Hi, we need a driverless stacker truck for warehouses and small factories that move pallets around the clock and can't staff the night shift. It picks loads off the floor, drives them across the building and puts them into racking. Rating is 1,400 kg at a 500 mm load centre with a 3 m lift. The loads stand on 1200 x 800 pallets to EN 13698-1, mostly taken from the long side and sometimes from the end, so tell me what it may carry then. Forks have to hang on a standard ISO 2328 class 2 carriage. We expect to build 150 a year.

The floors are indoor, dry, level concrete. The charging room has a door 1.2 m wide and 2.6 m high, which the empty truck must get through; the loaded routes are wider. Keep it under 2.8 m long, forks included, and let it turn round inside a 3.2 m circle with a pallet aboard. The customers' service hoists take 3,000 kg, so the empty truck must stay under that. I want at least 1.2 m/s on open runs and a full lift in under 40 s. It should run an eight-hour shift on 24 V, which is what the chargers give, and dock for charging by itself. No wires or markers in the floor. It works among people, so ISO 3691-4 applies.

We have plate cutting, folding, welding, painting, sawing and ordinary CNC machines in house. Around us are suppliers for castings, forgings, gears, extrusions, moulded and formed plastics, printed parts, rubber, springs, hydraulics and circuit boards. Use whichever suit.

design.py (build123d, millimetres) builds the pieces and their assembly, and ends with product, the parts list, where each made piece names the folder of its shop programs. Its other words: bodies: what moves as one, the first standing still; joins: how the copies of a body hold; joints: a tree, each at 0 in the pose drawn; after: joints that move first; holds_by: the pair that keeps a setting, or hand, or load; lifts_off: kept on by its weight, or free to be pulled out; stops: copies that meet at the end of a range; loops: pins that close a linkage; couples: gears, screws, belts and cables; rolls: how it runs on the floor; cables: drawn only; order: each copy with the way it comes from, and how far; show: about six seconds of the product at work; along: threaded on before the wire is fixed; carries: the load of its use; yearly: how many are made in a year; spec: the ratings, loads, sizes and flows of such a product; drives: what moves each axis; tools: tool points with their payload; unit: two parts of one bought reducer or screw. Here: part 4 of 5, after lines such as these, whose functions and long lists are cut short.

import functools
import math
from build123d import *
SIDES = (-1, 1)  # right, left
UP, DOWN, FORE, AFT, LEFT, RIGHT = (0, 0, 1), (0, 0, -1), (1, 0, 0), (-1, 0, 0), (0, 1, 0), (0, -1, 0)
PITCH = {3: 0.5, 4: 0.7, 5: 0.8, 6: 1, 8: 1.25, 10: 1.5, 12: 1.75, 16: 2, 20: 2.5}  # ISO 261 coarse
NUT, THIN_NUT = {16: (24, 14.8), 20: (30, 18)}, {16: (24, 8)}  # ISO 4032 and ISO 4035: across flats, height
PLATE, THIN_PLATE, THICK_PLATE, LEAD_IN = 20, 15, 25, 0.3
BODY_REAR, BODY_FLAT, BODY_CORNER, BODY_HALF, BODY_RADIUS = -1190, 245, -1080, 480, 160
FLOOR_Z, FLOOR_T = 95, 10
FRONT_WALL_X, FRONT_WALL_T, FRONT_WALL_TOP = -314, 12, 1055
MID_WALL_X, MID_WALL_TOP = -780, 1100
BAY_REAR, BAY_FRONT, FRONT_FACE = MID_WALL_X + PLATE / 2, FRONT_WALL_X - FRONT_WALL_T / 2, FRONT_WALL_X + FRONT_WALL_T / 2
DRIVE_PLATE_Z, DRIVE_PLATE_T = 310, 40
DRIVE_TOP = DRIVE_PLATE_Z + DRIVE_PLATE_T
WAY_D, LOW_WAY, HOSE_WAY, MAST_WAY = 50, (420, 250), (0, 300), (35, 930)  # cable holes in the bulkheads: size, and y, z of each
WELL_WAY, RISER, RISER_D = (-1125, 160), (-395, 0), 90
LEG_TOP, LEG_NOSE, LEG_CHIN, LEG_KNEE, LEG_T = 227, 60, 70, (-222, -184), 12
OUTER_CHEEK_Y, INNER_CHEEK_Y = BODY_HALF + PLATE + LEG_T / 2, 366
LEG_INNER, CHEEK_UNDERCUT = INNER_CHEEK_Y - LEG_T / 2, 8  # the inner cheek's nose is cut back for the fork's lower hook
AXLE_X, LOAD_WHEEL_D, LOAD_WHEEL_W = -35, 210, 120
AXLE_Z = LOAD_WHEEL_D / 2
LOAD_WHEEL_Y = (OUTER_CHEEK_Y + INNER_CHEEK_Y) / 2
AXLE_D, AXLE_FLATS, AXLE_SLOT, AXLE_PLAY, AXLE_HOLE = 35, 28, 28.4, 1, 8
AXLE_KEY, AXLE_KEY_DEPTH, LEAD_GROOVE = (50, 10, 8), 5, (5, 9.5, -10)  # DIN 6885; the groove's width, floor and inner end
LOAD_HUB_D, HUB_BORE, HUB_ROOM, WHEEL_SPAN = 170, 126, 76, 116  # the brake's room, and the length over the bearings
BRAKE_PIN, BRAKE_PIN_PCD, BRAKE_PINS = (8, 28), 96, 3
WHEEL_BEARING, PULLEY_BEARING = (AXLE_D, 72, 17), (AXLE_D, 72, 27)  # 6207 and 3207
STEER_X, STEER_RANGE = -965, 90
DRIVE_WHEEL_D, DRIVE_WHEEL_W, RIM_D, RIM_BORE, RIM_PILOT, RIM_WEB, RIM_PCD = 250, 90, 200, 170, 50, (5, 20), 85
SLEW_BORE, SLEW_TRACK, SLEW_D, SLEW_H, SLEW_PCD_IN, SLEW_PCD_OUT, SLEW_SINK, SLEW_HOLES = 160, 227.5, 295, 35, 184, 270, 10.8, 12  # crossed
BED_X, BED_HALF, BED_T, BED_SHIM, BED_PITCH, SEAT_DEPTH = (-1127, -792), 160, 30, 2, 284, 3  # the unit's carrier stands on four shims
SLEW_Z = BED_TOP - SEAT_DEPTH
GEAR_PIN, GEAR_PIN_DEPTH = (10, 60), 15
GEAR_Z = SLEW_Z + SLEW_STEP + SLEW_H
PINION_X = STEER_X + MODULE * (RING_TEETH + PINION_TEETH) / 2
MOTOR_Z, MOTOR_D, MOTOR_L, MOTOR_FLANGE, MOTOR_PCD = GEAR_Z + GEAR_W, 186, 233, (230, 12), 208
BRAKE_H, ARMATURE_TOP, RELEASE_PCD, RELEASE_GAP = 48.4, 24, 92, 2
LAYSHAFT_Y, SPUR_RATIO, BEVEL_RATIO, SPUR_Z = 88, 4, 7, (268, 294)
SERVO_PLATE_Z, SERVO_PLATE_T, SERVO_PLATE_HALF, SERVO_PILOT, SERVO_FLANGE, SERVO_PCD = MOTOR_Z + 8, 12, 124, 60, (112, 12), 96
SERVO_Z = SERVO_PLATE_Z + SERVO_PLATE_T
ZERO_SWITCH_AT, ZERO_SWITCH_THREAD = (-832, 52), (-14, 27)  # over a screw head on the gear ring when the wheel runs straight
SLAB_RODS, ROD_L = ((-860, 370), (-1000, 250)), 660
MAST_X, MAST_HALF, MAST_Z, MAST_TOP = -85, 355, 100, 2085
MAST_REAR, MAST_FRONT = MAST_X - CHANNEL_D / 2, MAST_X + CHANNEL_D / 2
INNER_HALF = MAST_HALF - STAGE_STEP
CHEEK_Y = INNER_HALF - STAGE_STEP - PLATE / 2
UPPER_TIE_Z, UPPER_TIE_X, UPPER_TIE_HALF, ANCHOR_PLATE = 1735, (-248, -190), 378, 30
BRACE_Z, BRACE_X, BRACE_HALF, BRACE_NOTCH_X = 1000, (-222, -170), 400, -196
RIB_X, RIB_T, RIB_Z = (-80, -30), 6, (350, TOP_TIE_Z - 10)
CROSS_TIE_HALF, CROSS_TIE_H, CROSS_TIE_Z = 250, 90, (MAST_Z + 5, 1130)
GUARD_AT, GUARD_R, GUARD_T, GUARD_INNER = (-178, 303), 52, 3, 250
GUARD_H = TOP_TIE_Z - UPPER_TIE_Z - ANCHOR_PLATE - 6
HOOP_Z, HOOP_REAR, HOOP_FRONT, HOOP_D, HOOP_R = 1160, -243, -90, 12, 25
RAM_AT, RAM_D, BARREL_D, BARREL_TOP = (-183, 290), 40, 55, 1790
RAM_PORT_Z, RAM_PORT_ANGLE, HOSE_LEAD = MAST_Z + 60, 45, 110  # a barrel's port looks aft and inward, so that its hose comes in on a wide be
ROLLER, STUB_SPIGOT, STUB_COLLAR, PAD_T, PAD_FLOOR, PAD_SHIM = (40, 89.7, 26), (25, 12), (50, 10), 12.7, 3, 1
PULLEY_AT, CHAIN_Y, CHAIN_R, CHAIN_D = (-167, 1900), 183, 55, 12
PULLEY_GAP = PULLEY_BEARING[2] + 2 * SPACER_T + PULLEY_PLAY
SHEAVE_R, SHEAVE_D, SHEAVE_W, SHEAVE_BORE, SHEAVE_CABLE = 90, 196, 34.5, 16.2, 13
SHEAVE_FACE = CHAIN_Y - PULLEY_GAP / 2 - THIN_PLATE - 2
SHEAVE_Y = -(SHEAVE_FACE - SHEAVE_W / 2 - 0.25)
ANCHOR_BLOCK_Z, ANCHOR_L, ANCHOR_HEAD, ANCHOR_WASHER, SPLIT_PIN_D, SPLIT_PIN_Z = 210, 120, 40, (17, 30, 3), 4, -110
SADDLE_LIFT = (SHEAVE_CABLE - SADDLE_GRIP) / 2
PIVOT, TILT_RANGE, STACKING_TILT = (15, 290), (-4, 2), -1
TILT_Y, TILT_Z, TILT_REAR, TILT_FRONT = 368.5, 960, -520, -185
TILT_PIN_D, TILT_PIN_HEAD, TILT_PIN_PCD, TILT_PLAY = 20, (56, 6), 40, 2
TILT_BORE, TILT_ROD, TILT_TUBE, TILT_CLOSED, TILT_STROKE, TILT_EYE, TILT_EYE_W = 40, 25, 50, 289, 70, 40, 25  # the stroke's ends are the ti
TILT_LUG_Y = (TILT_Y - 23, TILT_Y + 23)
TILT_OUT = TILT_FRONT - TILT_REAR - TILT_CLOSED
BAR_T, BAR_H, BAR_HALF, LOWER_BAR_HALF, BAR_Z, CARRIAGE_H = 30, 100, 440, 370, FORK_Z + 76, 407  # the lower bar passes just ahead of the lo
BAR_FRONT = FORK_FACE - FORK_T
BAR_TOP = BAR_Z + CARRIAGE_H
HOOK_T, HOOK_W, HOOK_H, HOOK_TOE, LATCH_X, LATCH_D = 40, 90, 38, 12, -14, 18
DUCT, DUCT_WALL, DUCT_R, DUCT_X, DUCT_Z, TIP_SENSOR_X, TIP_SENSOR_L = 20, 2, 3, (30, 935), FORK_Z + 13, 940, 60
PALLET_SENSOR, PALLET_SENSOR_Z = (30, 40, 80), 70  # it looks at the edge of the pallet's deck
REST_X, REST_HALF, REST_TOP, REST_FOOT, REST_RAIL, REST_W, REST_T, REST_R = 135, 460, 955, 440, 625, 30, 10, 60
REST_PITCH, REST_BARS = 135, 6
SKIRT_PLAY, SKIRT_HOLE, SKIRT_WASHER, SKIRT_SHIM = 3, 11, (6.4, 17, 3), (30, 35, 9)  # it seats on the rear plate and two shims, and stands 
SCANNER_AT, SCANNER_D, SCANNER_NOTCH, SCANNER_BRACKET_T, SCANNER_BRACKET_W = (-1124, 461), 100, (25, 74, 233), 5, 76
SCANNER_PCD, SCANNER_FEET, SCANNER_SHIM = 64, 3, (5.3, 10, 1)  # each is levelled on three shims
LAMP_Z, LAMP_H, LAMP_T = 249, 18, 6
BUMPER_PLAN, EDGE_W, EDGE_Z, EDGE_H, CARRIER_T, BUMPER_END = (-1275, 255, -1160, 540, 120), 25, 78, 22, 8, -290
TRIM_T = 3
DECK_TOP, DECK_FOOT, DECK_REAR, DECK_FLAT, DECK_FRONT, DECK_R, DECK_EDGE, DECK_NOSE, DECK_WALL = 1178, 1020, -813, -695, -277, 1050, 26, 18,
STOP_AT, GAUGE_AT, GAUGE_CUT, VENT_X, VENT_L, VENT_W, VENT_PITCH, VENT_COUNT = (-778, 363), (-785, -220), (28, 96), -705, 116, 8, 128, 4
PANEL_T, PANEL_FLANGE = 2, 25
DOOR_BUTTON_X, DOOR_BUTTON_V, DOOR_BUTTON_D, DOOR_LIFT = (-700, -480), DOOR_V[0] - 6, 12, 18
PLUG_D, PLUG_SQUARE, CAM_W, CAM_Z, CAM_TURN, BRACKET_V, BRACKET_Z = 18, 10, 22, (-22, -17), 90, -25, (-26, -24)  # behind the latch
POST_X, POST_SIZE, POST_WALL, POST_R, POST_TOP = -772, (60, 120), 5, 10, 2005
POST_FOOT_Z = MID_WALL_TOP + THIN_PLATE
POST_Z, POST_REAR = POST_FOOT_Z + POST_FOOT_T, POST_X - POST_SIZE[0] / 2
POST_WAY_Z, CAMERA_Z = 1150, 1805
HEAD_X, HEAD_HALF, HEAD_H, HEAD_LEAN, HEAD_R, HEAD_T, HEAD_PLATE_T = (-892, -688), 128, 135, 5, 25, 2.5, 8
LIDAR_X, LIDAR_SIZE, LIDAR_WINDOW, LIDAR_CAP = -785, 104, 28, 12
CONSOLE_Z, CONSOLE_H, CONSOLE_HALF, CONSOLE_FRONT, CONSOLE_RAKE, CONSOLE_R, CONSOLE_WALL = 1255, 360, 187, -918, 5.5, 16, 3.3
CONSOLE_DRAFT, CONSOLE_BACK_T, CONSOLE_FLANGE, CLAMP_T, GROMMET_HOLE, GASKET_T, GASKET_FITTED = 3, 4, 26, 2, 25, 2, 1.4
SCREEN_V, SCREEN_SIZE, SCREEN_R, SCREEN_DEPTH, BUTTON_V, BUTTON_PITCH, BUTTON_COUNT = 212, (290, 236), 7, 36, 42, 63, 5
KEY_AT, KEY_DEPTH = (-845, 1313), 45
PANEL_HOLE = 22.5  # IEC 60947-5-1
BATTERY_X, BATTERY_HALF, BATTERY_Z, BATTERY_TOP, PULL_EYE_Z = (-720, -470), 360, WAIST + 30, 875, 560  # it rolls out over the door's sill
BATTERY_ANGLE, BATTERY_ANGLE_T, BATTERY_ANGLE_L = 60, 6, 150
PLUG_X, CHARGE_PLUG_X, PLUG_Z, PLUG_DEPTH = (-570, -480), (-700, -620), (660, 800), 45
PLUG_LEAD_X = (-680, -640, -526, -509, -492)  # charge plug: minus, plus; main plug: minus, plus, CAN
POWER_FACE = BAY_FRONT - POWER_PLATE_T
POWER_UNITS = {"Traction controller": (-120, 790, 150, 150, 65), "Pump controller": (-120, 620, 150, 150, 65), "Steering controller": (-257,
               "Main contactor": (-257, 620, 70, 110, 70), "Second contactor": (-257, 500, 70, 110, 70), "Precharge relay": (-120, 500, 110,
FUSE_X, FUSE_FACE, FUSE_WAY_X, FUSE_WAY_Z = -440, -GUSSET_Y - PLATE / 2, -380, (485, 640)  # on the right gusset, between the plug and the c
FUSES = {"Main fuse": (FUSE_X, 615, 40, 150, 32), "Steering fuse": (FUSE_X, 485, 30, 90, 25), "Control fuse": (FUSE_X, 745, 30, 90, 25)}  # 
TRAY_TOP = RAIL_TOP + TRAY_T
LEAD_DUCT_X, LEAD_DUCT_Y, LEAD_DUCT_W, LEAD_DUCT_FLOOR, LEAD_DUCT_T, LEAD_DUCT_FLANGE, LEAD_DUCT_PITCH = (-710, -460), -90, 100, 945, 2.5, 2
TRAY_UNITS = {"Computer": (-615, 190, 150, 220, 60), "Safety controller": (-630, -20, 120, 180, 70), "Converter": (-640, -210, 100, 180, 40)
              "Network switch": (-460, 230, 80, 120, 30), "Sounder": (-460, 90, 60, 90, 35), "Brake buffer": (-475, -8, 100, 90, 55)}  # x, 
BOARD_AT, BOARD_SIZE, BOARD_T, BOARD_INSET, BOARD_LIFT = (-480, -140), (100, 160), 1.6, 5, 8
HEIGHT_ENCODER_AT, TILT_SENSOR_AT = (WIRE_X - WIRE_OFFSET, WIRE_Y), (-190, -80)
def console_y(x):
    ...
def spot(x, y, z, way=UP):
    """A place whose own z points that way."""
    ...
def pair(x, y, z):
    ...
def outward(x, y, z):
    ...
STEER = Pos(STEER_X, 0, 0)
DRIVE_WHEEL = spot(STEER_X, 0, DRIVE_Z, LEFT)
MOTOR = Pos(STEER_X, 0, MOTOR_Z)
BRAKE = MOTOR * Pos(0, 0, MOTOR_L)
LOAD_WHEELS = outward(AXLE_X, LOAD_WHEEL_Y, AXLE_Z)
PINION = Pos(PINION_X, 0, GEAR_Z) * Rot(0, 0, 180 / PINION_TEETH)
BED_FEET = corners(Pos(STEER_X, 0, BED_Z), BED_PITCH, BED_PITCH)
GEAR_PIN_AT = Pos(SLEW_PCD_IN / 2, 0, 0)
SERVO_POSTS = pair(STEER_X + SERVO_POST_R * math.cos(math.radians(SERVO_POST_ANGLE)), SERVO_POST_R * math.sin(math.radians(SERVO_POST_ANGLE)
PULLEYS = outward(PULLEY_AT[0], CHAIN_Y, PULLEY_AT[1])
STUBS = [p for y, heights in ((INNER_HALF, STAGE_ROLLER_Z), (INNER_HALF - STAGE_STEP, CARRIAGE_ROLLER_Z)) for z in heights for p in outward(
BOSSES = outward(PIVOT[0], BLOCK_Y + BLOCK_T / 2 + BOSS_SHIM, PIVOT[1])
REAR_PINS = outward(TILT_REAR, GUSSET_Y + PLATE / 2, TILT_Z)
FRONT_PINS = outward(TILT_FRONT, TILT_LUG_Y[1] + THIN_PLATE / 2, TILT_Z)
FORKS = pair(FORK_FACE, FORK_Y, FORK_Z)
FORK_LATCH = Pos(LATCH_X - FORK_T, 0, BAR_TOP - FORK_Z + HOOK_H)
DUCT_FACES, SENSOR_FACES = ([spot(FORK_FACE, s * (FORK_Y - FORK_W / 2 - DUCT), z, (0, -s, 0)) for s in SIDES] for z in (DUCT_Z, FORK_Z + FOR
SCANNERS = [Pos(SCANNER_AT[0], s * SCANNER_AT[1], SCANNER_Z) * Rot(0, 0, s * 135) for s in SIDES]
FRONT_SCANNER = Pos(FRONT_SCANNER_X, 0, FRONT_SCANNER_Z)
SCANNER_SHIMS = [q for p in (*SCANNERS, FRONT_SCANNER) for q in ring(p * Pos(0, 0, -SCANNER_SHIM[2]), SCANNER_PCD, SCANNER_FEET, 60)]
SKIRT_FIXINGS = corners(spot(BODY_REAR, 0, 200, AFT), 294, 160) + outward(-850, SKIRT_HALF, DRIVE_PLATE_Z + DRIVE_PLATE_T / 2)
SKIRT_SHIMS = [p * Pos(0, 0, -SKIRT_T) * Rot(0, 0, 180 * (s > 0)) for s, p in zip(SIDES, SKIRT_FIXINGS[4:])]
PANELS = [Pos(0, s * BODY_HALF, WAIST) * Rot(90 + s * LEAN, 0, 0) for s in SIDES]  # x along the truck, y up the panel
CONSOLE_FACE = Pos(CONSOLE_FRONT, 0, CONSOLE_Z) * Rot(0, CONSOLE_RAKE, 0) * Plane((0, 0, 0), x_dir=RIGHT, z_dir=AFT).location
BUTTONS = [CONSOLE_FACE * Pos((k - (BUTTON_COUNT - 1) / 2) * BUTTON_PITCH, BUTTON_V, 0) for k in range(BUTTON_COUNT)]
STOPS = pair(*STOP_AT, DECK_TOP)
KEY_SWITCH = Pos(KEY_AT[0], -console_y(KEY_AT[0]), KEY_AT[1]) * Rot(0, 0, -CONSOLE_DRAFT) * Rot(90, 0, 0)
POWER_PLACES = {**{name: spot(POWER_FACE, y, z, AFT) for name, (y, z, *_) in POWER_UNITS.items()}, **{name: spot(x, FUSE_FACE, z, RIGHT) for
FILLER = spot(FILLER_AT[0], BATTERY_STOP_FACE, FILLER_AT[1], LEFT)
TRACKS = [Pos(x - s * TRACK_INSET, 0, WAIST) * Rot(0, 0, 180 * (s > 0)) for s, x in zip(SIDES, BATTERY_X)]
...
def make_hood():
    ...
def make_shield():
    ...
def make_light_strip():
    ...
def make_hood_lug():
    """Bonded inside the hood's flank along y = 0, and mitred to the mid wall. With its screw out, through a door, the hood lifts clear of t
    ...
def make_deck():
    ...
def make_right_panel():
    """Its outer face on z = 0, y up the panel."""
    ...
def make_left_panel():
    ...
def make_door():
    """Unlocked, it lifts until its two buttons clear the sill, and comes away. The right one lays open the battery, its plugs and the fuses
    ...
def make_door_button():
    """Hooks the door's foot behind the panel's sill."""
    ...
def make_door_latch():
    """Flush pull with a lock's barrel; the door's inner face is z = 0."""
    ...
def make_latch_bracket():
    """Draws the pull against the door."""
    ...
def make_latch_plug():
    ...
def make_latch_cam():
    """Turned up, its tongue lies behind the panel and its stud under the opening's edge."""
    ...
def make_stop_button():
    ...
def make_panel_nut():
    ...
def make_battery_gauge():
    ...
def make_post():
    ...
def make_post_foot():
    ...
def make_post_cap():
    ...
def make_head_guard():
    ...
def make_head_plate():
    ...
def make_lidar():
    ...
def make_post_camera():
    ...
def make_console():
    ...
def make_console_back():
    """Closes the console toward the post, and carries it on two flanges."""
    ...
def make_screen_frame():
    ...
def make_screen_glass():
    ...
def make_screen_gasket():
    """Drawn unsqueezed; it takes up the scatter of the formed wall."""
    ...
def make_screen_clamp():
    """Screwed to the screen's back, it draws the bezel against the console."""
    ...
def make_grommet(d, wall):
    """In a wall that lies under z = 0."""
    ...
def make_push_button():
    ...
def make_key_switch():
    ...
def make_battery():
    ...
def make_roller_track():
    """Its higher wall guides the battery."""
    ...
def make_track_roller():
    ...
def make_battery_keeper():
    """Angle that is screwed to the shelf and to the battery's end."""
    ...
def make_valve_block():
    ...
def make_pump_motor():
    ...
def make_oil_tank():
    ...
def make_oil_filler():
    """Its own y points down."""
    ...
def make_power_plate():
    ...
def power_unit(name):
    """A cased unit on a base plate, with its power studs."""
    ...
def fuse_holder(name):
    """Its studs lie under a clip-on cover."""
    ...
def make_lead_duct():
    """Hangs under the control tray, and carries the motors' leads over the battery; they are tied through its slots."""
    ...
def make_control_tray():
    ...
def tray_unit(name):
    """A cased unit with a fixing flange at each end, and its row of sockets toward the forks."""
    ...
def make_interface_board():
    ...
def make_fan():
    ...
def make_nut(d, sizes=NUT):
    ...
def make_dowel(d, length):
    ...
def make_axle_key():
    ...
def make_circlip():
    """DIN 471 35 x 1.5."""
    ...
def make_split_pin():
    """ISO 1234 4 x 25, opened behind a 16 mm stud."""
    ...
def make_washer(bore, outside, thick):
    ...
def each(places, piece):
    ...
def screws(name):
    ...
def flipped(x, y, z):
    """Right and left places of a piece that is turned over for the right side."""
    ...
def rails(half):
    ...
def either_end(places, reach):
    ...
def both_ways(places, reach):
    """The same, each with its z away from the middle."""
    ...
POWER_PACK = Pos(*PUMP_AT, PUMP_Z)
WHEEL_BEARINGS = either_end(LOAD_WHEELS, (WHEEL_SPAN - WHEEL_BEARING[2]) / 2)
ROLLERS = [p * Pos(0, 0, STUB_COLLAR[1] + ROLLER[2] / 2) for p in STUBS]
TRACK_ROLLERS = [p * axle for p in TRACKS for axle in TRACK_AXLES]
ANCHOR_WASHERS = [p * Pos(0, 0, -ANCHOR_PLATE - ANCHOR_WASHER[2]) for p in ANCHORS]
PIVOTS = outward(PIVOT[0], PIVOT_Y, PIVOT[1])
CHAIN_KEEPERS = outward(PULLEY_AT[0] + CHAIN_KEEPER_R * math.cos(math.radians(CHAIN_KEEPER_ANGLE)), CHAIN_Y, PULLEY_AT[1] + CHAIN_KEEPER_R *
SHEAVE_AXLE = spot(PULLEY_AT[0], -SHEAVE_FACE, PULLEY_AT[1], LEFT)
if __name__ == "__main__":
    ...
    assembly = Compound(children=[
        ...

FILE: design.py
        *each(LOAD_WHEELS, tyre(LOAD_HUB_D, LOAD_WHEEL_D, LOAD_WHEEL_W)),  # Load tyre
        *each(LOAD_WHEELS, make_hub_cover()),  # Hub cover
        *each(LOAD_WHEELS, make_wheel_brake()),  # Wheel brake
        *each(LOAD_WHEELS, make_wheel_brake_cup()),  # Wheel brake cup
        *each([p * q * Pos(0, 0, -BRAKE_PIN[1]) for p in LOAD_WHEELS for q in BRAKE_PIN_PLACES], make_dowel(*BRAKE_PIN)),  # Brake pin
        *each([p * AXLE_KEYWAY.location for p in LOAD_WHEELS], make_axle_key()),  # Axle key
        *each(both_ways(LOAD_WHEELS, WHEEL_SPAN / 2), make_circlip()),  # Axle circlip
        *each(WHEEL_BEARINGS, inner_ring(*WHEEL_BEARING)),  # Wheel bearing inner ring
        *each(WHEEL_BEARINGS, outer_ring(*WHEEL_BEARING)),  # Wheel bearing outer ring
        *each([p * Pos(0, 0, -BED_SHIM) for p in BED_FEET], make_washer(17, 36, BED_SHIM)),  # Carrier shim
        make_drive_carrier(),  # Drive carrier-1
        *each(SERVO_POSTS, make_servo_post()),  # Servo post
        STEER * GEAR_PIN_AT * Pos(0, 0, SLEW_Z - GEAR_PIN_DEPTH) * make_dowel(*GEAR_PIN),  # Gear pin-1
        STEER * make_slewing_outer_ring(),  # Slewing outer ring-1
        STEER * make_slewing_inner_ring(),  # Slewing inner ring-1
        Pos(STEER_X, 0, GEAR_Z) * make_gear_ring(),  # Gear ring-1
        STEER * make_gearbox_case(),  # Gearbox case-1
        STEER * make_gearbox_pinion(),  # Gearbox input-1
        Pos(STEER_X, LAYSHAFT_Y, 0) * make_gearbox_layshaft(),  # Gearbox layshaft-1
        DRIVE_WHEEL * make_gearbox_hub(),  # Gearbox hub-1
        DRIVE_WHEEL * make_drive_rim(),  # Drive rim-1
        DRIVE_WHEEL * tyre(RIM_D, DRIVE_WHEEL_D, DRIVE_WHEEL_W),  # Drive tyre-1
        MOTOR * make_motor_housing(),  # Drive motor housing-1
        MOTOR * make_motor_stator(),  # Drive motor stator-1
        MOTOR * make_motor_rotor(),  # Drive motor rotor-1
        BRAKE * make_brake_body(),  # Brake body-1
        BRAKE * make_brake_disc(),  # Brake disc-1
        BRAKE * Pos(0, 0, BRAKE_H) * make_motor_encoder(),  # Drive encoder-1
        Pos(PINION_X, 0, SERVO_PLATE_Z) * make_servo_plate(),  # Servo plate-1
        Pos(PINION_X, 0, SERVO_Z) * make_steering_servo(),  # Steering servo-1
        PINION * make_steering_servo_shaft(),  # Steering servo shaft-1
        PINION * make_pinion(),  # Steering pinion-1
        Pos(PINION_X, 0, GEAR_Z - 2) * make_washer(8.4, 24, 2),  # Pinion washer-1
        Pos(*ZERO_SWITCH_AT, SERVO_Z) * make_zero_switch(),  # Zero switch-1
        Pos(*ZERO_SWITCH_AT, SERVO_Z) * make_switch_nut(),  # Switch nut-1
        *each(rails(MAST_HALF), make_outer_rail()),  # Outer rail
        *each(pair(0, MAST_HALF + RIB_T / 2, 0), make_rail_rib()),  # Rail rib
        make_mast_foot(),  # Mast foot-1
        make_upper_tie(),  # Upper tie-1
        make_mast_brace(),  # Mast brace-1
        make_upper_brace(),  # Upper brace-1
        *each(flipped(*GUARD_AT, UPPER_TIE_Z + ANCHOR_PLATE + GUARD_H / 2), make_corner_guard()),  # Corner guard
        Pos(0, 0, HOOP_Z) * make_hose_hoop(),  # Hose hoop-1
        *each(flipped(0, MAST_HALF + THICK_PLATE / 2, PIVOT[1]), make_pivot_lug()),  # Pivot lug
        *each(PIVOTS, make_pivot_bush()),  # Pivot bush
        *each(PIVOTS, make_pivot_ball()),  # Pivot ball
        *each(BOSSES, make_trunnion_shim()),  # Trunnion shim
        *each(BOSSES, make_trunnion_pin()),  # Trunnion pin
        *each([p for y in TILT_LUG_Y for p in pair(0, y, 0)], make_tilt_lug()),  # Tilt lug
        *each(pair(TILT_REAR, TILT_Y, TILT_Z), make_tilt_barrel()),  # Tilt cylinder barrel
        *each(pair(TILT_REAR + TILT_OUT, TILT_Y, TILT_Z), make_tilt_rod()),  # Tilt cylinder rod
        *each(REAR_PINS, make_rear_tilt_pin()),  # Rear tilt pin
        *each(FRONT_PINS, make_front_tilt_pin()),  # Front tilt pin
        *each(either_end(outward(TILT_REAR, TILT_Y, TILT_Z), (TILT_EYE_W + TILT_SLEEVE_L + TILT_PLAY) / 2), make_tilt_sleeve()),  # Tilt sleeve
        *each(pair(*RAM_AT, 0), make_lift_barrel()),  # Lift cylinder barrel
        *each(pair(*RAM_AT, 0), make_lift_ram()),  # Lift cylinder ram
        Pos(*HEIGHT_ENCODER_AT, MAST_Z) * make_height_encoder(),  # Height encoder-1
        Pos(*TILT_SENSOR_AT, MAST_Z) * make_tilt_sensor(),  # Tilt sensor-1
        *each(SADDLES, make_cable_saddle()),  # Cable saddle
        *each(rails(INNER_HALF), make_inner_rail()),  # Inner rail
        make_top_tie(),  # Top tie-1
        Pos(MAST_REAR, 0, CROSS_TIE_Z[1]) * make_cross_tie(),  # Cross tie-1
        Pos(MAST_REAR, 0, CROSS_TIE_Z[0]) * make_foot_tie(),  # Foot tie-1
        *each([p for s in SIDES for p in pair(0, CHAIN_Y + s * (PULLEY_GAP + THIN_PLATE) / 2, 0)], make_pulley_hanger()),  # Pulley hanger
        *each(outward(PULLEY_AT[0], SHEAVE_FACE, PULLEY_AT[1]), make_pulley_pin()),  # Pulley pin
        *each(CHAIN_KEEPERS, make_chain_keeper()),  # Chain keeper
        *each(both_ways(PULLEYS, PULLEY_BEARING[2] / 2), make_bearing_spacer()),  # Bearing spacer
        *each(PULLEYS, make_chain_pulley()),  # Chain pulley
        *each(PULLEYS, inner_ring(*PULLEY_BEARING)),  # Pulley bearing inner ring
        *each(PULLEYS, outer_ring(*PULLEY_BEARING)),  # Pulley bearing outer ring
        spot(PULLEY_AT[0], SHEAVE_Y, PULLEY_AT[1], LEFT) * make_cable_sheave(),  # Cable sheave-1
        SHEAVE_AXLE * make_sheave_axle(),  # Sheave axle-1
        *each(ANCHOR_STUDS, make_chain_anchor()),  # Chain anchor
        *each(ANCHORS + [p * Pos(0, 0, -NUT[16][1]) for p in ANCHOR_WASHERS], make_nut(16)),  # Anchor nut
        *each(ANCHOR_WASHERS, make_washer(*ANCHOR_WASHER)),  # Anchor washer
        *each([p * Pos(0, 0, -NUT[16][1] - THIN_NUT[16][1]) for p in ANCHOR_WASHERS], make_nut(16, THIN_NUT)),  # Anchor lock nut
        *each([p * SPLIT_PIN for p in ANCHOR_STUDS], make_split_pin()),  # Anchor split pin
        *each(STUBS, make_roller_stub()),  # Roller stub
        *each(ROLLERS, inner_ring(*ROLLER)),  # Mast roller inner ring
        *each(ROLLERS, outer_ring(*ROLLER)),  # Mast roller
        *each([p * Pos(0, 0, ROLLER[2] / 2) for p in ROLLERS], make_washer(8.4, STUB_COLLAR[0], PAD_SHIM)),  # Pad shim
        *each([p * Pos(0, 0, ROLLER[2] / 2 + PAD_SHIM) for p in ROLLERS], make_thrust_pad()),  # Thrust pad
        *each(pair(0, CHEEK_Y, 0), make_carriage_cheek()),  # Carriage cheek
        *each(ANCHORS[2:], make_anchor_block()),  # Anchor block
        Pos(BAR_FRONT, 0, BAR_TOP) * make_upper_bar(),  # Upper fork bar-1
        LOWER_BAR * make_lower_bar(),  # Lower fork bar-1
        make_cable_bracket(),  # Cable bracket-1
        JUNCTION * make_junction_box(),  # Junction box-1
        WIRE_EYE * make_wire_eye(),  # Wire eye-1
        Pos(BAR_FRONT, 0, PALLET_SENSOR_Z) * make_pallet_sensor(),  # Pallet sensor-1
        *each(FORKS, make_fork()),  # Fork
        *each([p * FORK_LATCH for p in FORKS], make_fork_latch()),  # Fork latch
        *each(DUCT_FACES, make_cable_duct()),  # Cable duct
        *each(SENSOR_FACES, make_tip_sensor()),  # Fork tip sensor
        Pos(REST_X, 0, 0) * make_backrest_bow(),  # Backrest bow-1
        Pos(REST_X, 0, REST_RAIL) * make_backrest_rail(),  # Backrest rail-1
        *each([Pos(REST_X, (k - (REST_BARS - 1) / 2) * REST_PITCH, REST_RAIL + REST_T) for k in range(REST_BARS)], make_backrest_bar()),  # Backrest bar
        *each(pair(0, BAR_HALF + REST_T / 2, 0), make_backrest_tab()),  # Backrest tab
        make_skirt(),  # Skirt-1
        *each(SKIRT_FIXINGS, make_washer(*SKIRT_WASHER)),  # Skirt washer
        *each(SKIRT_SHIMS, make_skirt_shim()),  # Skirt shim
        make_waist_band(),  # Waist band-1
        *each(flipped(0, 0, LAMP_Z), make_corner_lamp()),  # Corner lamp
        *each(pair(0, BODY_HALF + PLATE + TRIM_T / 2, 0), make_side_trim()),  # Side trim
        make_bumper_carrier(),  # Bumper carrier-1
        make_safety_edge(),  # Safety edge-1
        *each(SCANNERS, make_scanner_bracket()),  # Scanner bracket
        *each(SCANNER_SHIMS, make_washer(*SCANNER_SHIM)),  # Scanner shim
        *each([*SCANNERS, FRONT_SCANNER], make_scanner_base()),  # Scanner base
        *each([*SCANNERS, FRONT_SCANNER], make_scanner_hood()),  # Scanner optics
        make_charging_block(),  # Charging contacts-1
        make_hood(),  # Hood-1
        make_shield(),  # Shield-1
        make_light_strip(),  # Light strip-1
        *each(HOOD_LUGS, make_hood_lug()),  # Hood lug
        make_deck(),  # Deck-1
        *each(STOPS, make_stop_button()),  # Emergency stop
        *each(STOPS, make_washer(PANEL_HOLE, 48, 2)),  # Stop collar
        *each([p * Pos(0, 0, -DECK_WALL) for p in STOPS] + [p * Pos(0, 0, -CONSOLE_WALL) for p in (*BUTTONS, KEY_SWITCH)], make_panel_nut()),  # Panel nut
        Pos(*GAUGE_AT, DECK_TOP) * make_battery_gauge(),  # Battery gauge-1
        PANELS[0] * make_right_panel(),  # Right panel-1
        PANELS[1] * make_left_panel(),  # Left panel-1
        *each([p * Pos(0, 0, -s * PANEL_T / 2) for s, p in zip(SIDES, PANELS)], make_door()),  # Battery door
        *each([on_panel(s, x, DOOR_BUTTON_V) for s in SIDES for x in DOOR_BUTTON_X], make_door_button()),  # Door button
        *each(LATCHES, make_door_latch()),  # Door latch
        *each(LATCHES, make_latch_bracket()),  # Latch bracket
        *each(LATCHES, make_latch_plug()),  # Latch plug
        *each(LATCHES, make_latch_cam()),  # Latch cam
        Pos(POST_X, 0, POST_Z) * make_post(),  # Post-1
        Pos(POST_X, 0, POST_FOOT_Z) * make_post_foot(),  # Post foot-1
        Pos(POST_X, 0, POST_TOP) * make_post_cap(),  # Post cap-1
        spot(POST_REAR, 0, CAMERA_Z, AFT) * make_post_camera(),  # Camera-1
        Pos(0, 0, POST_TOP) * make_head_plate(),  # Head plate-1
        Pos(0, 0, POST_TOP) * make_head_guard(),  # Head guard-1
        Pos(LIDAR_X, 0, POST_TOP + HEAD_PLATE_T) * make_lidar(),  # Navigation lidar-1
        *each(GROMMETS, make_grommet(GROMMET_HOLE, POST_WALL)),  # Grommet
        make_console(),  # Console-1
        make_console_back(),  # Console back-1
        *each(SCREEN_CLAMPS, make_screen_clamp()),  # Screen clamp
        SCREEN * make_screen_frame(),  # Screen case-1
        SCREEN * make_screen_glass(),  # Screen glass-1
        SCREEN * make_screen_gasket(),  # Screen gasket-1
        *each(BUTTONS[:2] + BUTTONS[3:], make_push_button()),  # Push button
        BUTTONS[2] * make_push_button(),  # Halt button-1
        KEY_SWITCH * make_key_switch(),  # Key switch-1
        make_battery(),  # Battery-1
        *each(TRACKS, make_roller_track()),  # Roller track
        *each(TRACK_ROLLERS, make_track_roller()),  # Track roller
        BATTERY_KEEPER * make_battery_keeper(),  # Battery keeper-1
        FILLER * make_oil_filler(),  # Oil filler-1
        POWER_PACK * make_valve_block(),  # Valve block-1
        POWER_PACK * make_pump_motor(),  # Pump motor-1
        POWER_PACK * make_oil_tank(),  # Oil tank-1
        make_power_plate(),  # Power plate-1
        POWER_PLACES["Traction controller"] * power_unit("Traction controller"),  # Traction controller-1
        POWER_PLACES["Pump controller"] * power_unit("Pump controller"),  # Pump controller-1
        POWER_PLACES["Steering controller"] * power_unit("Steering controller"),  # Steering controller-1
        POWER_PLACES["Main contactor"] * power_unit("Main contactor"),  # Main contactor-1
        POWER_PLACES["Second contactor"] * power_unit("Second contactor"),  # Second contactor-1
        POWER_PLACES["Precharge relay"] * power_unit("Precharge relay"),  # Precharge relay-1
        POWER_PLACES["Main fuse"] * fuse_holder("Main fuse"),  # Main fuse-1
        POWER_PLACES["Steering fuse"] * fuse_holder("Steering fuse"),  # Steering fuse-1
        POWER_PLACES["Control fuse"] * fuse_holder("Control fuse"),  # Control fuse-1
        FAN * make_fan(),  # Fan-1
        make_control_tray(),  # Control tray-1
        LEAD_DUCT * make_lead_duct(),  # Lead duct-1
        TRAY_PLACES["Computer"] * tray_unit("Computer"),  # Computer-1
        TRAY_PLACES["Safety controller"] * tray_unit("Safety controller"),  # Safety controller-1
        TRAY_PLACES["Converter"] * tray_unit("Converter"),  # Converter-1
        TRAY_PLACES["Network switch"] * tray_unit("Network switch"),  # Network switch-1
        TRAY_PLACES["Sounder"] * tray_unit("Sounder"),  # Sounder-1
        TRAY_PLACES["Brake buffer"] * tray_unit("Brake buffer"),  # Brake buffer-1
        BOARD * make_interface_board(),  # Interface board-1
        *each([BOARD * p * Pos(0, 0, -BOARD_LIFT) for p in BOARD_HOLES], make_washer(3.2, 6, BOARD_LIFT)),  # Board spacer
        *screws("Skirt screw"),  # Skirt screw
        *screws("Bumper screw"),  # Bumper screw
        *screws("Charger screw"),  # Charger screw
        *screws("Bracket screw"),  # Bracket screw
        *screws("Scanner screw"),  # Scanner screw
        *screws("Axle screw"),  # Axle screw
        *screws("Ring screw"),  # Ring screw
        *screws("Gear screw"),  # Gear screw
        *screws("Motor screw"),  # Motor screw
        *screws("Zero mark screw"),  # Zero mark screw
        *screws("Wheel screw"),  # Wheel screw
        *screws("Servo screw"),  # Servo screw
        *screws("Servo plate screw"),  # Servo plate screw
        *screws("Pinion screw"),  # Pinion screw
        *screws("Battery screw"),  # Battery screw
        *screws("Pump screw"),  # Pump screw
        *screws("Power plate screw"),  # Power plate screw
        *screws("Controller screw"),  # Controller screw
        *screws("Fan screw"),  # Fan screw
        *screws("Tray screw"),  # Tray screw
        *screws("Unit screw"),  # Unit screw
        *screws("Board screw"),  # Board screw
        *screws("Post screw"),  # Post screw
        *screws("Head screw"),  # Head screw
        *screws("Lidar screw"),  # Lidar screw
        *screws("Console screw"),  # Console screw
        *screws("Hood screw"),  # Hood screw
        *screws("Panel screw"),  # Panel screw
        *screws("Latch screw"),  # Latch screw
        *screws("Screen screw"),  # Screen screw
        *screws("Case screw"),  # Case screw
        *screws("Boss screw"),  # Boss screw
        *screws("Pin screw"),  # Pin screw
        *screws("Pad screw"),  # Pad screw
        *screws("Barrel screw"),  # Barrel screw
        *screws("Ram screw"),  # Ram screw
        *screws("Pulley screw"),  # Pulley screw
        *screws("Stop screw"),  # Stop screw
        *screws("Encoder screw"),  # Encoder screw
        *screws("Saddle screw"),  # Saddle screw
        *screws("Junction screw"),  # Junction screw
        *screws("Backrest screw"),  # Backrest screw
        *screws("Duct screw"),  # Duct screw
        *screws("Sensor screw"),  # Sensor screw
        *screws("Front scanner screw"),  # Front scanner screw
        *screws("Carrier screw"),  # Carrier screw
        *screws("Track screw"),  # Track screw
        *screws("Keeper screw"),  # Keeper screw
        *screws("Filler screw"),  # Filler screw
        *screws("Eye screw"),  # Eye screw
        *screws("Pallet sensor screw"),  # Pallet sensor screw
        *screws("Cover screw"),  # Cover screw
        *screws("Tail screw"),  # Tail screw
        *screws("Release screw"),  # Release screw
        *screws("Lead duct screw"),  # Lead duct screw
    ])


# ---------------------------------------------------------------- the product

def copies(name, *numbers):
    return [f"{name}-{n}" for n in numbers]


def several(name, count, first=1):
    return copies(name, *range(first, first + count))


def two(*names):
    return [copy for name in names for copy in several(name, 2)]


def one(*names):
    return [f"{name}-1" for name in names]


def screwed(*names):
    return [copy for name in names for copy in several(name, len(SCREWS[name][3]))]


def made(material, finish, *names, **more):
    return {name: {"folder": name.lower().replace(" ", "_"), "material": material, "finish": finish, **more} for name in names}


def bought(what, material, finish, grams, **more):
    return {"bought": what, "material": material, "finish": finish, "grams": grams, **more}


def thread(male, d, start, end, pitch=None):
    return {"male": male, "d": d, "pitch": pitch or PITCH[d], "from": list(start), "to": list(end)}


def tapped(name, frame, grip, which=slice(None), more=2):
    """The threads that those screws find in a bought unit, behind a grip."""
    _, d, length, _ = SCREWS[name]
    return [thread(False, d, (p * Pos(0, 0, -grip)).position, (p * Pos(0, 0, -length - more * PITCH[d])).position) for p in screw_places(name, frame)[which]]


def joined(how, *pairs):
    """Joins from (copies, copies): a single copy goes with each of the others, and two lists go copy by copy."""
    out = []
    for first, second in pairs:
        first, second = ([v] if isinstance(v, str) else v for v in (first, second))
        out += [[first[k % len(first)], second[k % len(second)], how] for k in range(max(len(first), len(second)))]
    return out


def put(names, way=UP, travel=1200):
    return [{"put": [names] if isinstance(names, str) else names, "from": list(way), "travel": travel}]


def put_by(names, *path):
    return [{"put": [names] if isinstance(names, str) else names, "path": [list(move) for move in path]}]


def from_sides(name, travel=200, first=1, inward=False):
    """The right copy from the right and the left one from the left, or both from the middle."""
    return [step for k, s in enumerate(SIDES) for step in put(f"{name}-{first + k}", (0, -s if inward else s, 0), travel)]


def axis_of(place):
    return tuple(round(v, 5) + 0 for v in Plane(place).z_dir)


def drive_in(name, which=slice(None), more=5, then=()):
    _, _, length, places = SCREWS[name]
    ways = {}
    for copy, place in list(zip(screwed(name), places))[which]:
        ways.setdefault(axis_of(place), []).append(copy)
    return [step for way, names in ways.items() for step in (put_by(names, Vector(way) * (length + more), *then) if then else put(names, way, length + more))]


def group(name, *steps):
    return [{"group": name, "steps": [step for some in steps for step in some]}]


def first(name):
    return [{"put": [name] if isinstance(name, str) else name}]


def rollers_on(start):
    """Four rollers and their pads go onto the stubs."""
    steps = []
    for n in range(start, start + 4):
        way = axis_of(STUBS[n - 1])
        steps += put([f"Mast roller inner ring-{n}", f"Mast roller-{n}"], way, 100) + put(f"Pad shim-{n}", way, 100) + put(f"Thrust pad-{n}", way, 100)
    return steps + drive_in("Pad screw", slice(start - 1, start + 3))


def anchors_in(n):
    """A pair of chain anchors, each with washer, nut, lock nut and split pin."""
    steps = put(f"@anchor {n}", UP, 500) + put(f"@anchor {n + 1}", UP, 500)
    for name, start in (("Anchor washer", n), ("Anchor nut", n + len(ANCHORS)), ("Anchor lock nut", n)):
        steps += put(several(name, 2, start), DOWN, 150)
    return steps + put(several("Anchor split pin", 2, n), axis_of(SPLIT_PIN), 30)

def cable(d, finish, *way):
    """A cable along corners (x, y, z) on the frame or (body, x, y, z), with round bends."""
    stations = [(p[0], Vector(p[1:])) if isinstance(p[0], str) else ("frame", Vector(p)) for p in way]
    through = []
    for k, ((body, a), (other, b)) in enumerate(zip(stations, stations[1:])):
        run, ease = (b - a).normalized(), min(4.5 * d, 0.48 * (b - a).length)
        ends = (a + run * ease * (k > 0), b - run * ease * (k < len(stations) - 2))
        through += [[on, [round(v, 1) for v in at], [round(v, 3) for v in run]] for on, at in zip((body, other), ends)]
    return {"d": d, "finish": finish, "through": through}


def over_pulley(d, finish, y, radius, rear, front):
    """A chain or cable that rises from its rear points, lies on a pulley of the inner mast, and falls to its front points."""
    x, z = PULLEY_AT
    up, down = cable(d, finish, *rear, ("inner mast", x - radius, y, z)), cable(d, finish, ("inner mast", x + radius, y, z), *front)
    arc = [["inner mast", [x - radius * math.cos(a), y, z + radius * math.sin(a)], [math.sin(a), 0, math.cos(a)]] for a in (k * math.pi / 4 for k in (1, 2, 3))]
    return {**up, "through": up["through"] + arc + down["through"]}


def stud(name, side):
    y, z, w, h, deep = POWER_UNITS[name]
    return (POWER_FACE - deep - 12, y + side * (w - 40 if w > h else w - 4) / 4, z)


def link(d, finish, start, end, layer=0):
    """A power lead between two studs, in one of three layers before the battery."""
    x = LINK_X + 13 * layer
    return cable(d, finish, start, (x, *start[1:]), (x, *end[1:]), end)


def port(name, end, side=1):
    """Where a lead leaves a fuse's lower or upper stud, aft or forward."""
    x, z, w, h, deep = FUSES[name]
    return (x + side * (w / 2 - 2), FUSE_FACE - deep / 2 - 4, z + end * (h - 40) / 4)


def from_fuse(name, end):
    """From a fuse forward, and in through the gusset."""
    x, y, z = port(name, end)
    return [(x, y, z), (FUSE_WAY_X, y, z), (FUSE_WAY_X, FUSE_FACE + 60, z)]


def to_lug(name):
    """In from the right to a lug on a unit's nearer stud."""
    x, y, z = stud(name, -1)
    return [(x, y - 45, z), (x, y, z)]


def through_duct(d, y):
    """Aft along the lead duct's floor."""
    return [(x, y, LEAD_DUCT_FLOOR + d / 2 + 0.5) for x in (LEAD_DUCT_X[1] + 88, MID_WALL_X)]


def from_hose_way(y, z):
    """In through the front wall under the hoses, and up the riser to the room over the tray."""
    return [(-280, y, z), (-370, y, z), (-370, y, LOFT_Z - 15)]


def from_leg(side, y, k):
    """Up a leg's inner cheek, back along its top under the pivot lug, and across the front wall."""
    z, across_at = LEG_TOP + 3.5, FRONT_FACE + 8 + 6 * k
    return [(20 + 8 * k, side * (LEG_INNER - 6), z + 6), (0, side * y, z), (across_at, side * y, z), (across_at, side * 60, z), *from_hose_way(side * (14 - 14 * k), HOSE_WAY[1] - 10)]


def from_wheel(side):
    """Out of the axle's groove, through the inner cheek's notch and along the leg."""
    x, way = AXLE_X + AXLE_FLATS / 2 - 2, from_leg(side, INNER_CHEEK_Y, 0)
    return [(x, side * (LOAD_WHEEL_Y + LEAD_GROOVE[2] - 8), AXLE_Z), (x, side * INNER_CHEEK_Y, AXLE_Z), (*way[0][:2], AXLE_Z), *way]


def from_foot(y, k):
    """From the mast's foot, under the foot tie's notch, in a slack loop for the tilt."""
    z = MAST_Z + 12
    return [("outer mast", -130, y, z), ("outer mast", -215, y, z), (-255, y, MAST_Z + 50), *from_hose_way(7 * k, HOSE_WAY[1] - 15)]


def to_ram(side):
    """The last corners of a hose that comes across the front wall to a lift cylinder's port."""
    (x, y), turn = RAM_AT, math.radians(RAM_PORT_ANGLE)
    return [("outer mast", x - r * math.cos(turn), side * (y - r * math.sin(turn)), RAM_PORT_Z) for r in (HOSE_LEAD, BARREL_D / 2)]


def from_unit(name, y):
    """From a power unit's control plug up past the tray."""
    centre, z, w, _, _ = POWER_UNITS[name]
    x = POWER_FACE - 20
    return [(x, centre + (w / 2 - (20 if name == "Precharge relay" else 2)), z), (x, y, z), (x, y, LOFT_Z - 20)]


def from_key(k):
    """From the key switch through the post to the room over the tray."""
    (x, z), y, way = KEY_AT, KEY_DEPTH - console_y(KEY_AT[0]), CONSOLE_Z + SCREEN_V + 4 * k
    return [(x, y, z), (x, y + 40, z), (POST_REAR - 30, 3, way), (POST_X - 14, 3, way), (POST_X - 14, 0, POST_WAY_Z + 7 * k), (-690, 0, POST_WAY_Z + 7 * k)]


def socket(name, k=0):
    x, y, length, _, high = TRAY_UNITS[name]
    return (x + length / 2 - 4, y + 20 * k, TRAY_TOP + high / 2)


def to_socket(name, k=0):
    """The last corners of a cable that comes down from under the deck to a unit on the tray."""
    x, y, z = socket(name, k)
    return [(x + 30, y, LOFT_Z), (x + 30, y, z), (x, y, z)]


def to_board(terminal):
    side, along = TERMINALS[terminal]
    x, y, z = BOARD_AT[0] + side * (TERMINAL_X + 4), BOARD_AT[1] + along, TRAY_TOP + BOARD_LIFT + BOARD_T + 4
    return [(x + side * 22, y, LOFT_Z), (x + side * 22, y, z), (x, y, z)]


def from_low_bay(side, k):
    """From a corner of the skirt, under the battery and up the riser to the room over the tray."""
    y, z, x = side * LOW_WAY[0], LOW_WAY[1] + 11 * k, RISER[0] + 25
    return [(-1000, side * 457, z), (-865, side * 457, z), (-815, y, z), (-600, y, z), (x, side * (8 + 7 * k), z), (x, side * (8 + 7 * k), LOFT_Z - 15)]


def to_mast(side):
    """From the room over the tray out through the front wall, in a slack loop for the tilt, and up through the outer mast's two saddles."""
    y, z, up = MAST_WAY[0] - side * SHEAVE_CABLE / 2, MAST_WAY[1], SHEAVE_Y + side * SHEAVE_CABLE / 2
    low, high, foot = BRACE_NOTCH_X - SADDLE_LIFT, UPPER_TIE_X[0] - SADDLE_LIFT, z - 160 + side * SHEAVE_CABLE / 2
    return [(-375, y, LOFT_Z - 15), (-375, y, z), (-255, y, z), (-255, y, foot), ("outer mast", low, up, foot), ("outer mast", low, up, BRACE_Z + 110),
            ("outer mast", high, up, UPPER_TIE_Z - 80), ("outer mast", high, up, UPPER_TIE_Z + 80)]


def on_console(u, v, behind):
    return tuple((CONSOLE_FACE * Pos(u, v, -behind)).position)


def from_plug(k, z):
    """Down from one of the battery's plugs."""
    x, y = PLUG_LEAD_X[k], -BATTERY_HALF - PLUG_DEPTH / 2
    return [(x, y, PLUG_Z[0]), (x, y, z)]


def past_battery(k, z, x):
    """The same, and forward between the battery and the gusset."""
    return [*from_plug(k, z), (x, -BATTERY_HALF - PLUG_DEPTH / 2, z)]


def up_post(k, top):
    return [(-690, 7 * k, POST_WAY_Z), (POST_X + 5 * k, 7 * k, POST_WAY_Z), (POST_X + 5 * k, 7 * k, top)]


LINK_X, LOFT_Z = -452, 1092
SILVER, BLUE, GREY, BLACK, MAST_GREY, FORK_GREY = "#b5b7ba paint", "#1f5f98 paint", "#56585b paint", "#151517 paint", "#303134 paint", "#505154 paint"
S355, S235, ALLOY = "structural steel S355", "mild steel S235", "alloy steel 42CrMo4"
GEARBOX = "upright drive gearbox, spur and bevel stage, 28 to 1, oil bath, tapered rollers and lip seals, 1,800 kg wheel load"
TRACTION = "induction motor 24 V 3 kW, 3000 rpm, 9.5 N m, with 16 N m spring-applied brake and safety encoder"
SERVO = "servo motor 24 V 750 W, 2.4 N m, with multi-turn absolute safety encoder and planetary gearbox 35 to 1"
SLEWING = "bolted crossed roller bearing 160 x 295 x 35, sealed, with plain holes in both rings, static 173 kN"
TILTER = "hydraulic cylinder 40/25 x 70, spherical eyes for 20 mm pins, 180 bar"
LIFTER = "single-acting hydraulic lift cylinder, 40 mm ram x 1500, 200 bar, with hose-burst valve"
PACK = "hydraulic power pack 24 V 3 kW, 7.5 l/min, relief at 180 bar, with lift, check, proportional lowering, tilt and counterbalance valves and a two-channel pressure sensor"
SCANNER = "safety laser scanner 24 V 4 W, 275 degrees, 80 high, scan plane 51 above its base"
LATCH = "flush pull with quarter-turn cam lock, detents at both ends, and bracket"
WHEEL_BRAKE = "power-applied multi-disc load wheel brake, up to 175 N m with its current, coil 24 V 25 W"
BALL_BEARING = "spherical plain bearing GE 40, 40 x 62 x 28, PTFE lined, sealed"
TRACK = "battery roller track 44 x 30 x 720, six steel rollers on needle bearings, 400 kg"
CONTACTOR = "contactor 24 V 300 A, with mirror contact"
FORK = "forged fork arm ISO 2330, class 2 A, 1070 x 122 x 40, 1,000 kg at 500, with hooks, flanks tapped"
TOUCH = "15 inch touch screen 24 V 15 W"
MAST_ROLLER = "sealed mast roller bearing 40 x 89.7 x 26, in graded diameters to suit the rail"
PANEL_THREAD = [thread(True, 22, (0, 0, -13), (0, 0, -0.5), 1.5)]
SIDE_NAMES = ("right", "left")
ANCHOR_LOCKS = ("Anchor washer", "Anchor lock nut", "Anchor split pin")
PHASE_STUDS = [(STEER_X + 79 * math.cos(math.radians(a)), 79 * math.sin(math.radians(a)), MOTOR_Z + MOTOR_L + 22) for a in (210, 180, 150)]

product = {
    "name": "Driverless counterbalanced stacker, 1400 kg",
    "yearly": 150,
    "pieces": {
        **made(S355, GREY, "Floor plate", "Mid wall", "Front wall", "Frame side", "Battery shelf", "Rear plate", "Well wall", "Gusset", "Top rail", "Post shelf", "Battery stop", "Drive carrier"),
        **made(S355, GREY, "Drive plate", threads=[thread(False, 20, (x, s * y, DRIVE_TOP), (x, s * y, DRIVE_PLATE_Z)) for x, y in SLAB_RODS for s in SIDES]),
        **made(S355, MAST_GREY, "Outer cheek", "Inner cheek", "Leg top", "Trunnion block", "Outer rail", "Mast foot", "Upper tie", "Mast brace", "Pivot lug", "Tilt lug", "Inner rail",
               "Top tie", "Cross tie", "Foot tie", "Pulley hanger", "Roller stub", "Carriage cheek", "Anchor block", "Upper fork bar", "Lower fork bar",
               "Side rail", "Leg tie", "Rail rib", "Upper brace", "Hose hoop", "Backrest bow", "Backrest rail", "Backrest bar", "Backrest tab"),
        **made(S235, MAST_GREY, "Corner guard", "Cable bracket", "Chain keeper"),
        **made(S235, GREY, "Lower counterweight", "Upper counterweight", "Sill counterweight", "Tail counterweight", "Skirt", "Battery keeper", "Lead duct"),
        **made(S235, BLACK, "Bumper carrier", "Scanner bracket", "Head plate"),
        **made(S355, BLACK, "Head guard"),
        **made(S235, "zinc steel", "Servo plate", threads=[thread(False, 12, *[(ZERO_SWITCH_AT[0] - PINION_X, ZERO_SWITCH_AT[1], z) for z in (SERVO_PLATE_T, 0)], 1)]),
        **made(S235, "zinc steel", "Screen clamp"),
        **made(S235, "blackened steel", "Trunnion shim"),
        **made("aluminium 6063-T6", "aluminium", "Hood lug"),
        **made(S355, "blackened steel", "Load wheel hub", "Hub cover", "Drive rim", "Servo post", "Bearing spacer", "Tilt sleeve"),
        **made(ALLOY, "blackened steel", "Axle", "Gear ring", "Steering pinion", "Trunnion pin", "Rear tilt pin", "Front tilt pin", "Pulley pin", "Chain pulley"),
        **made("phosphor bronze", "bronze", "Thrust pad"),
        **made("acetal (POM)", "black plastic", "Cable sheave"),
        **made("steel DC01", SILVER, "Right panel", "Left panel", "Battery door"),
        **made(S235, SILVER, "Door button"),
        **made("aluminium 5052-H32", BLUE, "Waist band"),
        **made("aluminium 5052-H32", "#8f9194 paint", "Side trim"),
        **made("aluminium 6061-T6", "aluminium", "Power plate", "Control tray"),
        **made("aluminium 6063-T6", "#cfd1d4 paint", "Post"),
        **made("aluminium 6061-T6", "#cfd1d4 paint", "Post foot", "Post cap"),
        **made("aluminium 6063-T6", BLACK, "Cable duct"),
        **made("ABS", SILVER, "Hood"),
        **made("ABS", BLUE, "Deck"),
        **made("PA12", BLUE, "Shield"),
        **made("ABS", GREY, "Console"),
        **made(S235, GREY, "Console back"),
        **made("FR4", "green", "Interface board"),
        **{name: {"bought": f"{standard} M{d}x{length}"} for name, (standard, d, length, _) in SCREWS.items()},
        "Panel screw": {"bought": "{} M{}x{}".format(*SCREWS["Panel screw"]), "finish": SILVER},
        "Tie rod": {"bought": f"ROD M20x{ROD_L}"},
        "Rod washer": {"bought": "ISO7089 M20"},
        "Rod nut": {"bought": "ISO4032 M20"},
        "Anchor nut": {"bought": "ISO4032 M16"},
        "Anchor lock nut": {"bought": "ISO4035 M16"},
        "Anchor washer": {"bought": "ISO7089 M16"},
        "Anchor split pin": bought("opened split pin ISO1234 4 x 25, in 16 mm pin, zinc-plated steel", "mild steel", "zinc steel", 2.9, set=True),
        "Brake pin": {"bought": "ISO2338 {}x{}".format(*BRAKE_PIN)},
        "Gear pin": {"bought": "ISO2338 {}x{}".format(*GEAR_PIN)},
        "Axle key": bought("parallel key DIN6885 A 10 x 8 x 50, steel C45", "steel C45", "bright steel", 30),
        "Axle circlip": bought("shaft circlip DIN 471 35 x 1.5, groove 33 x 1.6", "spring steel", "blackened spring steel", 4, flexible=True),
        "Carrier shim": bought("shim washer 17 x 36 x 2, one of a set in steps of 0.1", "steel", "steel", 12),
        "Scanner shim": bought("shim washer 5.3 x 10 x 1, one of a set in steps of 0.05", "steel", "steel", 0.4),
        "Skirt shim": bought("slotted shim 35 x 30 x 3, one of a set from 0.5 to 6 thick", "stainless steel", "stainless steel", 20),
        "Skirt washer": bought("thick washer DIN 7349 6.4 x 17 x 3", "steel", "blackened steel", 4.6),
        "Switch nut": {"bought": "ISO4035 M12x1"},
        "Pinion washer": bought("large washer ISO 7093 8.4 x 24 x 2", "steel", "zinc steel", 6),
        "Board spacer": bought("spacer sleeve 3.2 x 6 x 8", "aluminium", "aluminium", 0.4),
        "Sheave axle": bought("shoulder screw ISO 7379 16 x 35, M12", "steel", "blackened steel", 105, threads=[thread(True, 12, (0, 0, 0), (0, 0, -18))]),
        "Grommet": bought("rubber grommet for a 25 mm hole in a 5 mm wall", "rubber EPDM", "black rubber", 3),
        "Wall grommet": bought("long-neck rubber grommet for a 50 mm hole in a 20 mm wall", "rubber NBR", "black rubber", 11),
        "Front grommet": bought("long-neck rubber grommet for a 50 mm hole in a 12 mm wall", "rubber NBR", "black rubber", 8),
        "Shelf grommet": bought("long-neck rubber grommet for a 90 mm hole in a 15 mm wall", "rubber NBR", "black rubber", 17),
        "Screen gasket": bought("self-adhesive foam gasket 2 mm, for the screen's bezel", "foam", "black rubber", 2),
        "Cable saddle": bought("double pipe clip DIN 72573, for two cables of 13 mm", "steel", "blackened steel", 15),
        "Pad shim": bought("shim washer 8.4 x 50 x 1, one of a set in steps of 0.25", "steel", "steel", 15),
        "Pivot bush": bought(BALL_BEARING, "bearing steel", "ground steel", 160),
        "Pivot ball": bought(BALL_BEARING, "bearing steel", "chrome", 160),
        "Panel nut": bought("panel nut M22 x 1.5", "brass", "nickel", 8, threads=[thread(False, 22, (0, 0, 0), (0, 0, -5), 1.5)]),
        "Load tyre": bought("polyurethane tread 210 x 120, 95 Shore A, cast onto the hub by the wheel maker, 2,100 kg", "polyurethane", "#3a3a3c plastic", 1750),
        "Drive tyre": bought("polyurethane tread 250 x 90, 92 Shore A, cast onto the rim by the wheel maker, 1,900 kg", "polyurethane", "#c8701e plastic", 1950),
        "Wheel bearing inner ring": bought("ball bearing 6207-2RS, 35 x 72 x 17", "bearing steel", "ground steel", 105),
        "Wheel bearing outer ring": bought("ball bearing 6207-2RS, 35 x 72 x 17", "bearing steel", "ground steel", 185),
        "Wheel brake": bought(WHEEL_BRAKE, "steel", "zinc steel", 4000),
        "Wheel brake cup": bought(WHEEL_BRAKE, "steel", "blackened steel", 1350),
        "Pulley bearing inner ring": bought("double-row ball bearing 3207-2RS, 35 x 72 x 27", "bearing steel", "ground steel", 160),
        "Pulley bearing outer ring": bought("double-row ball bearing 3207-2RS, 35 x 72 x 27", "bearing steel", "ground steel", 280),
        "Mast roller inner ring": bought(MAST_ROLLER, "bearing steel", "ground steel", 250),
        "Mast roller": bought(MAST_ROLLER, "bearing steel", "ground steel", 720),
        "Slewing outer ring": bought(SLEWING, "bearing steel", "ground steel", 6550),
        "Slewing inner ring": bought(SLEWING, "bearing steel", "ground steel", 4850),
        "Gearbox case": bought(GEARBOX, "cast iron", "#2a2b2d paint", 25000, threads=tapped("Gear screw", STEER, MOTOR_Z - SLEW_SINK - SLEW_Z)),
        "Gearbox input": bought(GEARBOX, "steel", "ground steel", 550),
        "Gearbox layshaft": bought(GEARBOX, "steel", "ground steel", 3500),
        "Gearbox hub": bought(GEARBOX, "steel", "ground steel", 4600, threads=tapped("Wheel screw", DRIVE_WHEEL, RIM_WEB[1] - RIM_WEB[0], more=0.5)),
        "Drive motor housing": bought(TRACTION, "aluminium", "aluminium", 6000),
        "Drive motor stator": bought(TRACTION, "electrical steel and copper", "copper", 14000),
        "Drive motor rotor": bought(TRACTION, "electrical steel", "steel", 9500),
        "Brake body": bought(TRACTION, "steel", "zinc steel", 2350, threads=tapped("Release screw", BRAKE, BRAKE_H + RELEASE_GAP - ARMATURE_TOP, more=5)),
        "Brake disc": bought(TRACTION, "steel", "black", 255),
        "Drive encoder": bought(TRACTION, "aluminium", "black plastic", 150),
        "Steering servo": bought(SERVO, "aluminium", "black paint", 5200),
        "Steering servo shaft": bought(SERVO, "steel", "ground steel", 300, threads=tapped("Pinion screw", PINION, 2.5)),
        "Zero switch": bought("inductive proximity switch M12, 24 V", "brass", "nickel", 30, threads=[thread(True, 12, *[(0, 0, z) for z in ZERO_SWITCH_THREAD], 1)]),
        "Tilt cylinder barrel": bought(TILTER, "steel", MAST_GREY, 2034),
        "Tilt cylinder rod": bought(TILTER, "steel, hard chromed", "chrome", 1279),
        "Lift cylinder barrel": bought(LIFTER, "steel", "#1d2833 paint", 10500, threads=tapped("Barrel screw", Pos(*RAM_AT, 0), THICK_PLATE, slice(1, 2))),
        "Lift cylinder ram": bought(LIFTER, "steel, hard chromed", "chrome", 18400, threads=tapped("Ram screw", Pos(*RAM_AT, 0), 60, slice(1, 2))),
        "Chain anchor": bought("leaf chain anchor M16 for BL 544", "steel", "blackened steel", 340, threads=[thread(True, 16, (0, 0, 15), (0, 0, -ANCHOR_L))]),
        "Height encoder": bought("two-channel draw-wire safety encoder 4 m, 24 V", "aluminium", "black paint", 900),
        "Wire eye": bought("swaged eye for a 1 mm wire rope, 5.5 hole", "stainless steel", "stainless steel", 5),
        "Pallet sensor": bought("time-of-flight sensor 24 V, switching within 30 mm", "zinc", "black paint", 180),
        "Tilt sensor": bought("two-channel safety inclinometer 24 V, gyro-compensated, within 0.3 degrees", "aluminium", "black paint", 220),
        "Junction box": bought("terminal box with five cable glands, IP65", "aluminium", "black paint", 300),
        "Fork": bought(FORK, "alloy steel 42CrMo4, hardened and tempered", FORK_GREY, 61200,
                       threads=[thread(False, LATCH_D, FORK_LATCH.position, FORK_LATCH.position - Vector(0, 0, HOOK_H), 1.5),
                                *tapped("Duct screw", FORKS[0], DUCT_WALL, slice(3)), *tapped("Duct screw", FORKS[1], DUCT_WALL, slice(3, 6)),
                                *tapped("Sensor screw", FORKS[0], DUCT, slice(2)), *tapped("Sensor screw", FORKS[1], DUCT, slice(2, 4))]),
        "Fork latch": bought("sprung fork locking pin M18 x 1.5, for ISO 2328 class 2 notches", "steel", "blackened steel", 120, threads=[thread(True, LATCH_D, (0, 0, 0), (0, 0, -24), 1.5)]),
        "Fork tip sensor": bought("photoelectric sensor 24 V, in a steel case", "steel", FORK_GREY, 90),
        "Corner lamp": bought("flexible LED strip 24 V 3 W, self-adhesive", "polyurethane", "#19e6e6 plastic", 25),
        "Light strip": bought("flexible LED strip 24 V 5 W, self-adhesive", "polyurethane", "#19e6e6 plastic", 55),
        "Safety edge": bought("pressure-sensitive safety edge 25 x 22, bent to the carrier", "rubber EPDM", "black rubber", 1100),
        "Scanner base": bought(SCANNER, "aluminium", "#3a3b3e paint", 500, threads=tapped("Scanner screw", SCANNERS[0], SCANNER_BRACKET_T + SCANNER_SHIM[2], slice(SCANNER_FEET))),
        "Scanner optics": bought(SCANNER, "PC", "black plastic", 170),
        "Charging contacts": bought("charging contact block, two poles, 100 A", "PA6", "black plastic", 600, threads=tapped("Charger screw", Pos(), CARRIER_T + FLOOR_T)),
        "Emergency stop": bought("one-piece emergency stop switch for a 22 mm hole, latching, two NC contacts", "PA6", "#d8202a plastic", 50, threads=PANEL_THREAD),
        "Stop collar": bought("legend ring 48 x 22.5 x 2", "PA6", "#d9d9d4 plastic", 3),
        "Battery gauge": bought("battery gauge, CAN, 24 V, with panel clamp", "ABS", "black plastic", 70),
        "Door latch": bought(LATCH, "zinc", "#9fa1a4 paint", 410, threads=tapped("Latch screw", LATCHES[0], BRACKET_Z[1] - BRACKET_Z[0], slice(1))),
        "Latch bracket": bought(LATCH, "steel", "zinc steel", 30),
        "Latch plug": bought(LATCH, "zinc", "black paint", 32, threads=tapped("Latch screw", LATCHES[0], CAM_Z[1] - CAM_Z[0] - 2, slice(1, 2))),
        "Latch cam": bought(LATCH, "steel", "zinc steel", 100),
        "Camera": bought("depth camera, 24 V 3 W, self-adhesive mount", "aluminium", "#b5b7ba paint", 90),
        "Navigation lidar": bought("navigation lidar 24 V 10 W, 360 degrees, 40 m", "aluminium", "#d8202a paint", 1300),
        "Screen case": bought(TOUCH, "aluminium", "#3a3b3e paint", 2300, threads=tapped("Screen screw", SCREEN, CLAMP_T)),
        "Screen glass": bought(TOUCH, "glass", "#2f4a9a plastic", 350),
        "Push button": bought("push button 22 mm, 1 NO, lit 24 V", "stainless steel", "stainless steel", 35, threads=PANEL_THREAD),
        "Halt button": bought("push button 22 mm, 1 NC, red", "stainless steel", "#d8202a plastic", 35, threads=PANEL_THREAD),
        "Key switch": bought("key switch 22 mm, off, run and tow, 2 NO", "PA6", "black plastic", 70, threads=PANEL_THREAD),
        "Battery": bought("lithium iron phosphate truck battery 24 V 270 Ah in a steel case, with protection (BMS), thermistors, a 320 A plug and a switched 160 A charge plug", "steel", "#26282b paint", 230000,
                          threads=tapped("Keeper screw", Pos(), BATTERY_ANGLE_T)),
        "Roller track": bought(TRACK, "steel", "zinc steel", 1900),
        "Track roller": bought(TRACK, "steel", "zinc steel", 115),
        "Oil filler": bought("remote oil filler with breather cap, for 19 mm hose", "PA6", "black plastic", 110),
        "Valve block": bought(PACK, "aluminium", "aluminium", 5500, threads=tapped("Pump screw", POWER_PACK, FRONT_WALL_T)),
        "Pump motor": bought(PACK, "steel", "black paint", 14000),
        "Oil tank": bought(PACK, "HDPE", "white plastic", 8500),
        "Traction controller": bought("AC motor controller 24 V, 350 A peak, CAN, with safe torque off", "aluminium", "black plastic", 1700),
        "Pump controller": bought("pump motor controller 24 V, 300 A peak, CAN, with enable input", "aluminium", "black plastic", 1700),
        "Steering controller": bought("servo drive 24 V, 40 A, 110 A peak, CAN, with safe torque off", "aluminium", "black plastic", 600),
        "Main contactor": bought(CONTACTOR, "PBT", "black plastic", 700),
        "Second contactor": bought(CONTACTOR, "PBT", "black plastic", 700),
        "Precharge relay": bought("precharge relay 24 V with 10 ohm 50 W resistor", "PBT", "black plastic", 150),
        "Main fuse": bought("fuse 300 A, slow, in a covered holder", "PBT", "grey plastic", 220),
        "Steering fuse": bought("fuse 60 A, slow, in a covered holder", "PBT", "grey plastic", 70),
        "Control fuse": bought("fuse 20 A in a covered holder", "PBT", "grey plastic", 70),
        "Fan": bought("axial fan 120 x 120 x 25, 24 V 4 W, with finger guard", "PBT", "black plastic", 190),
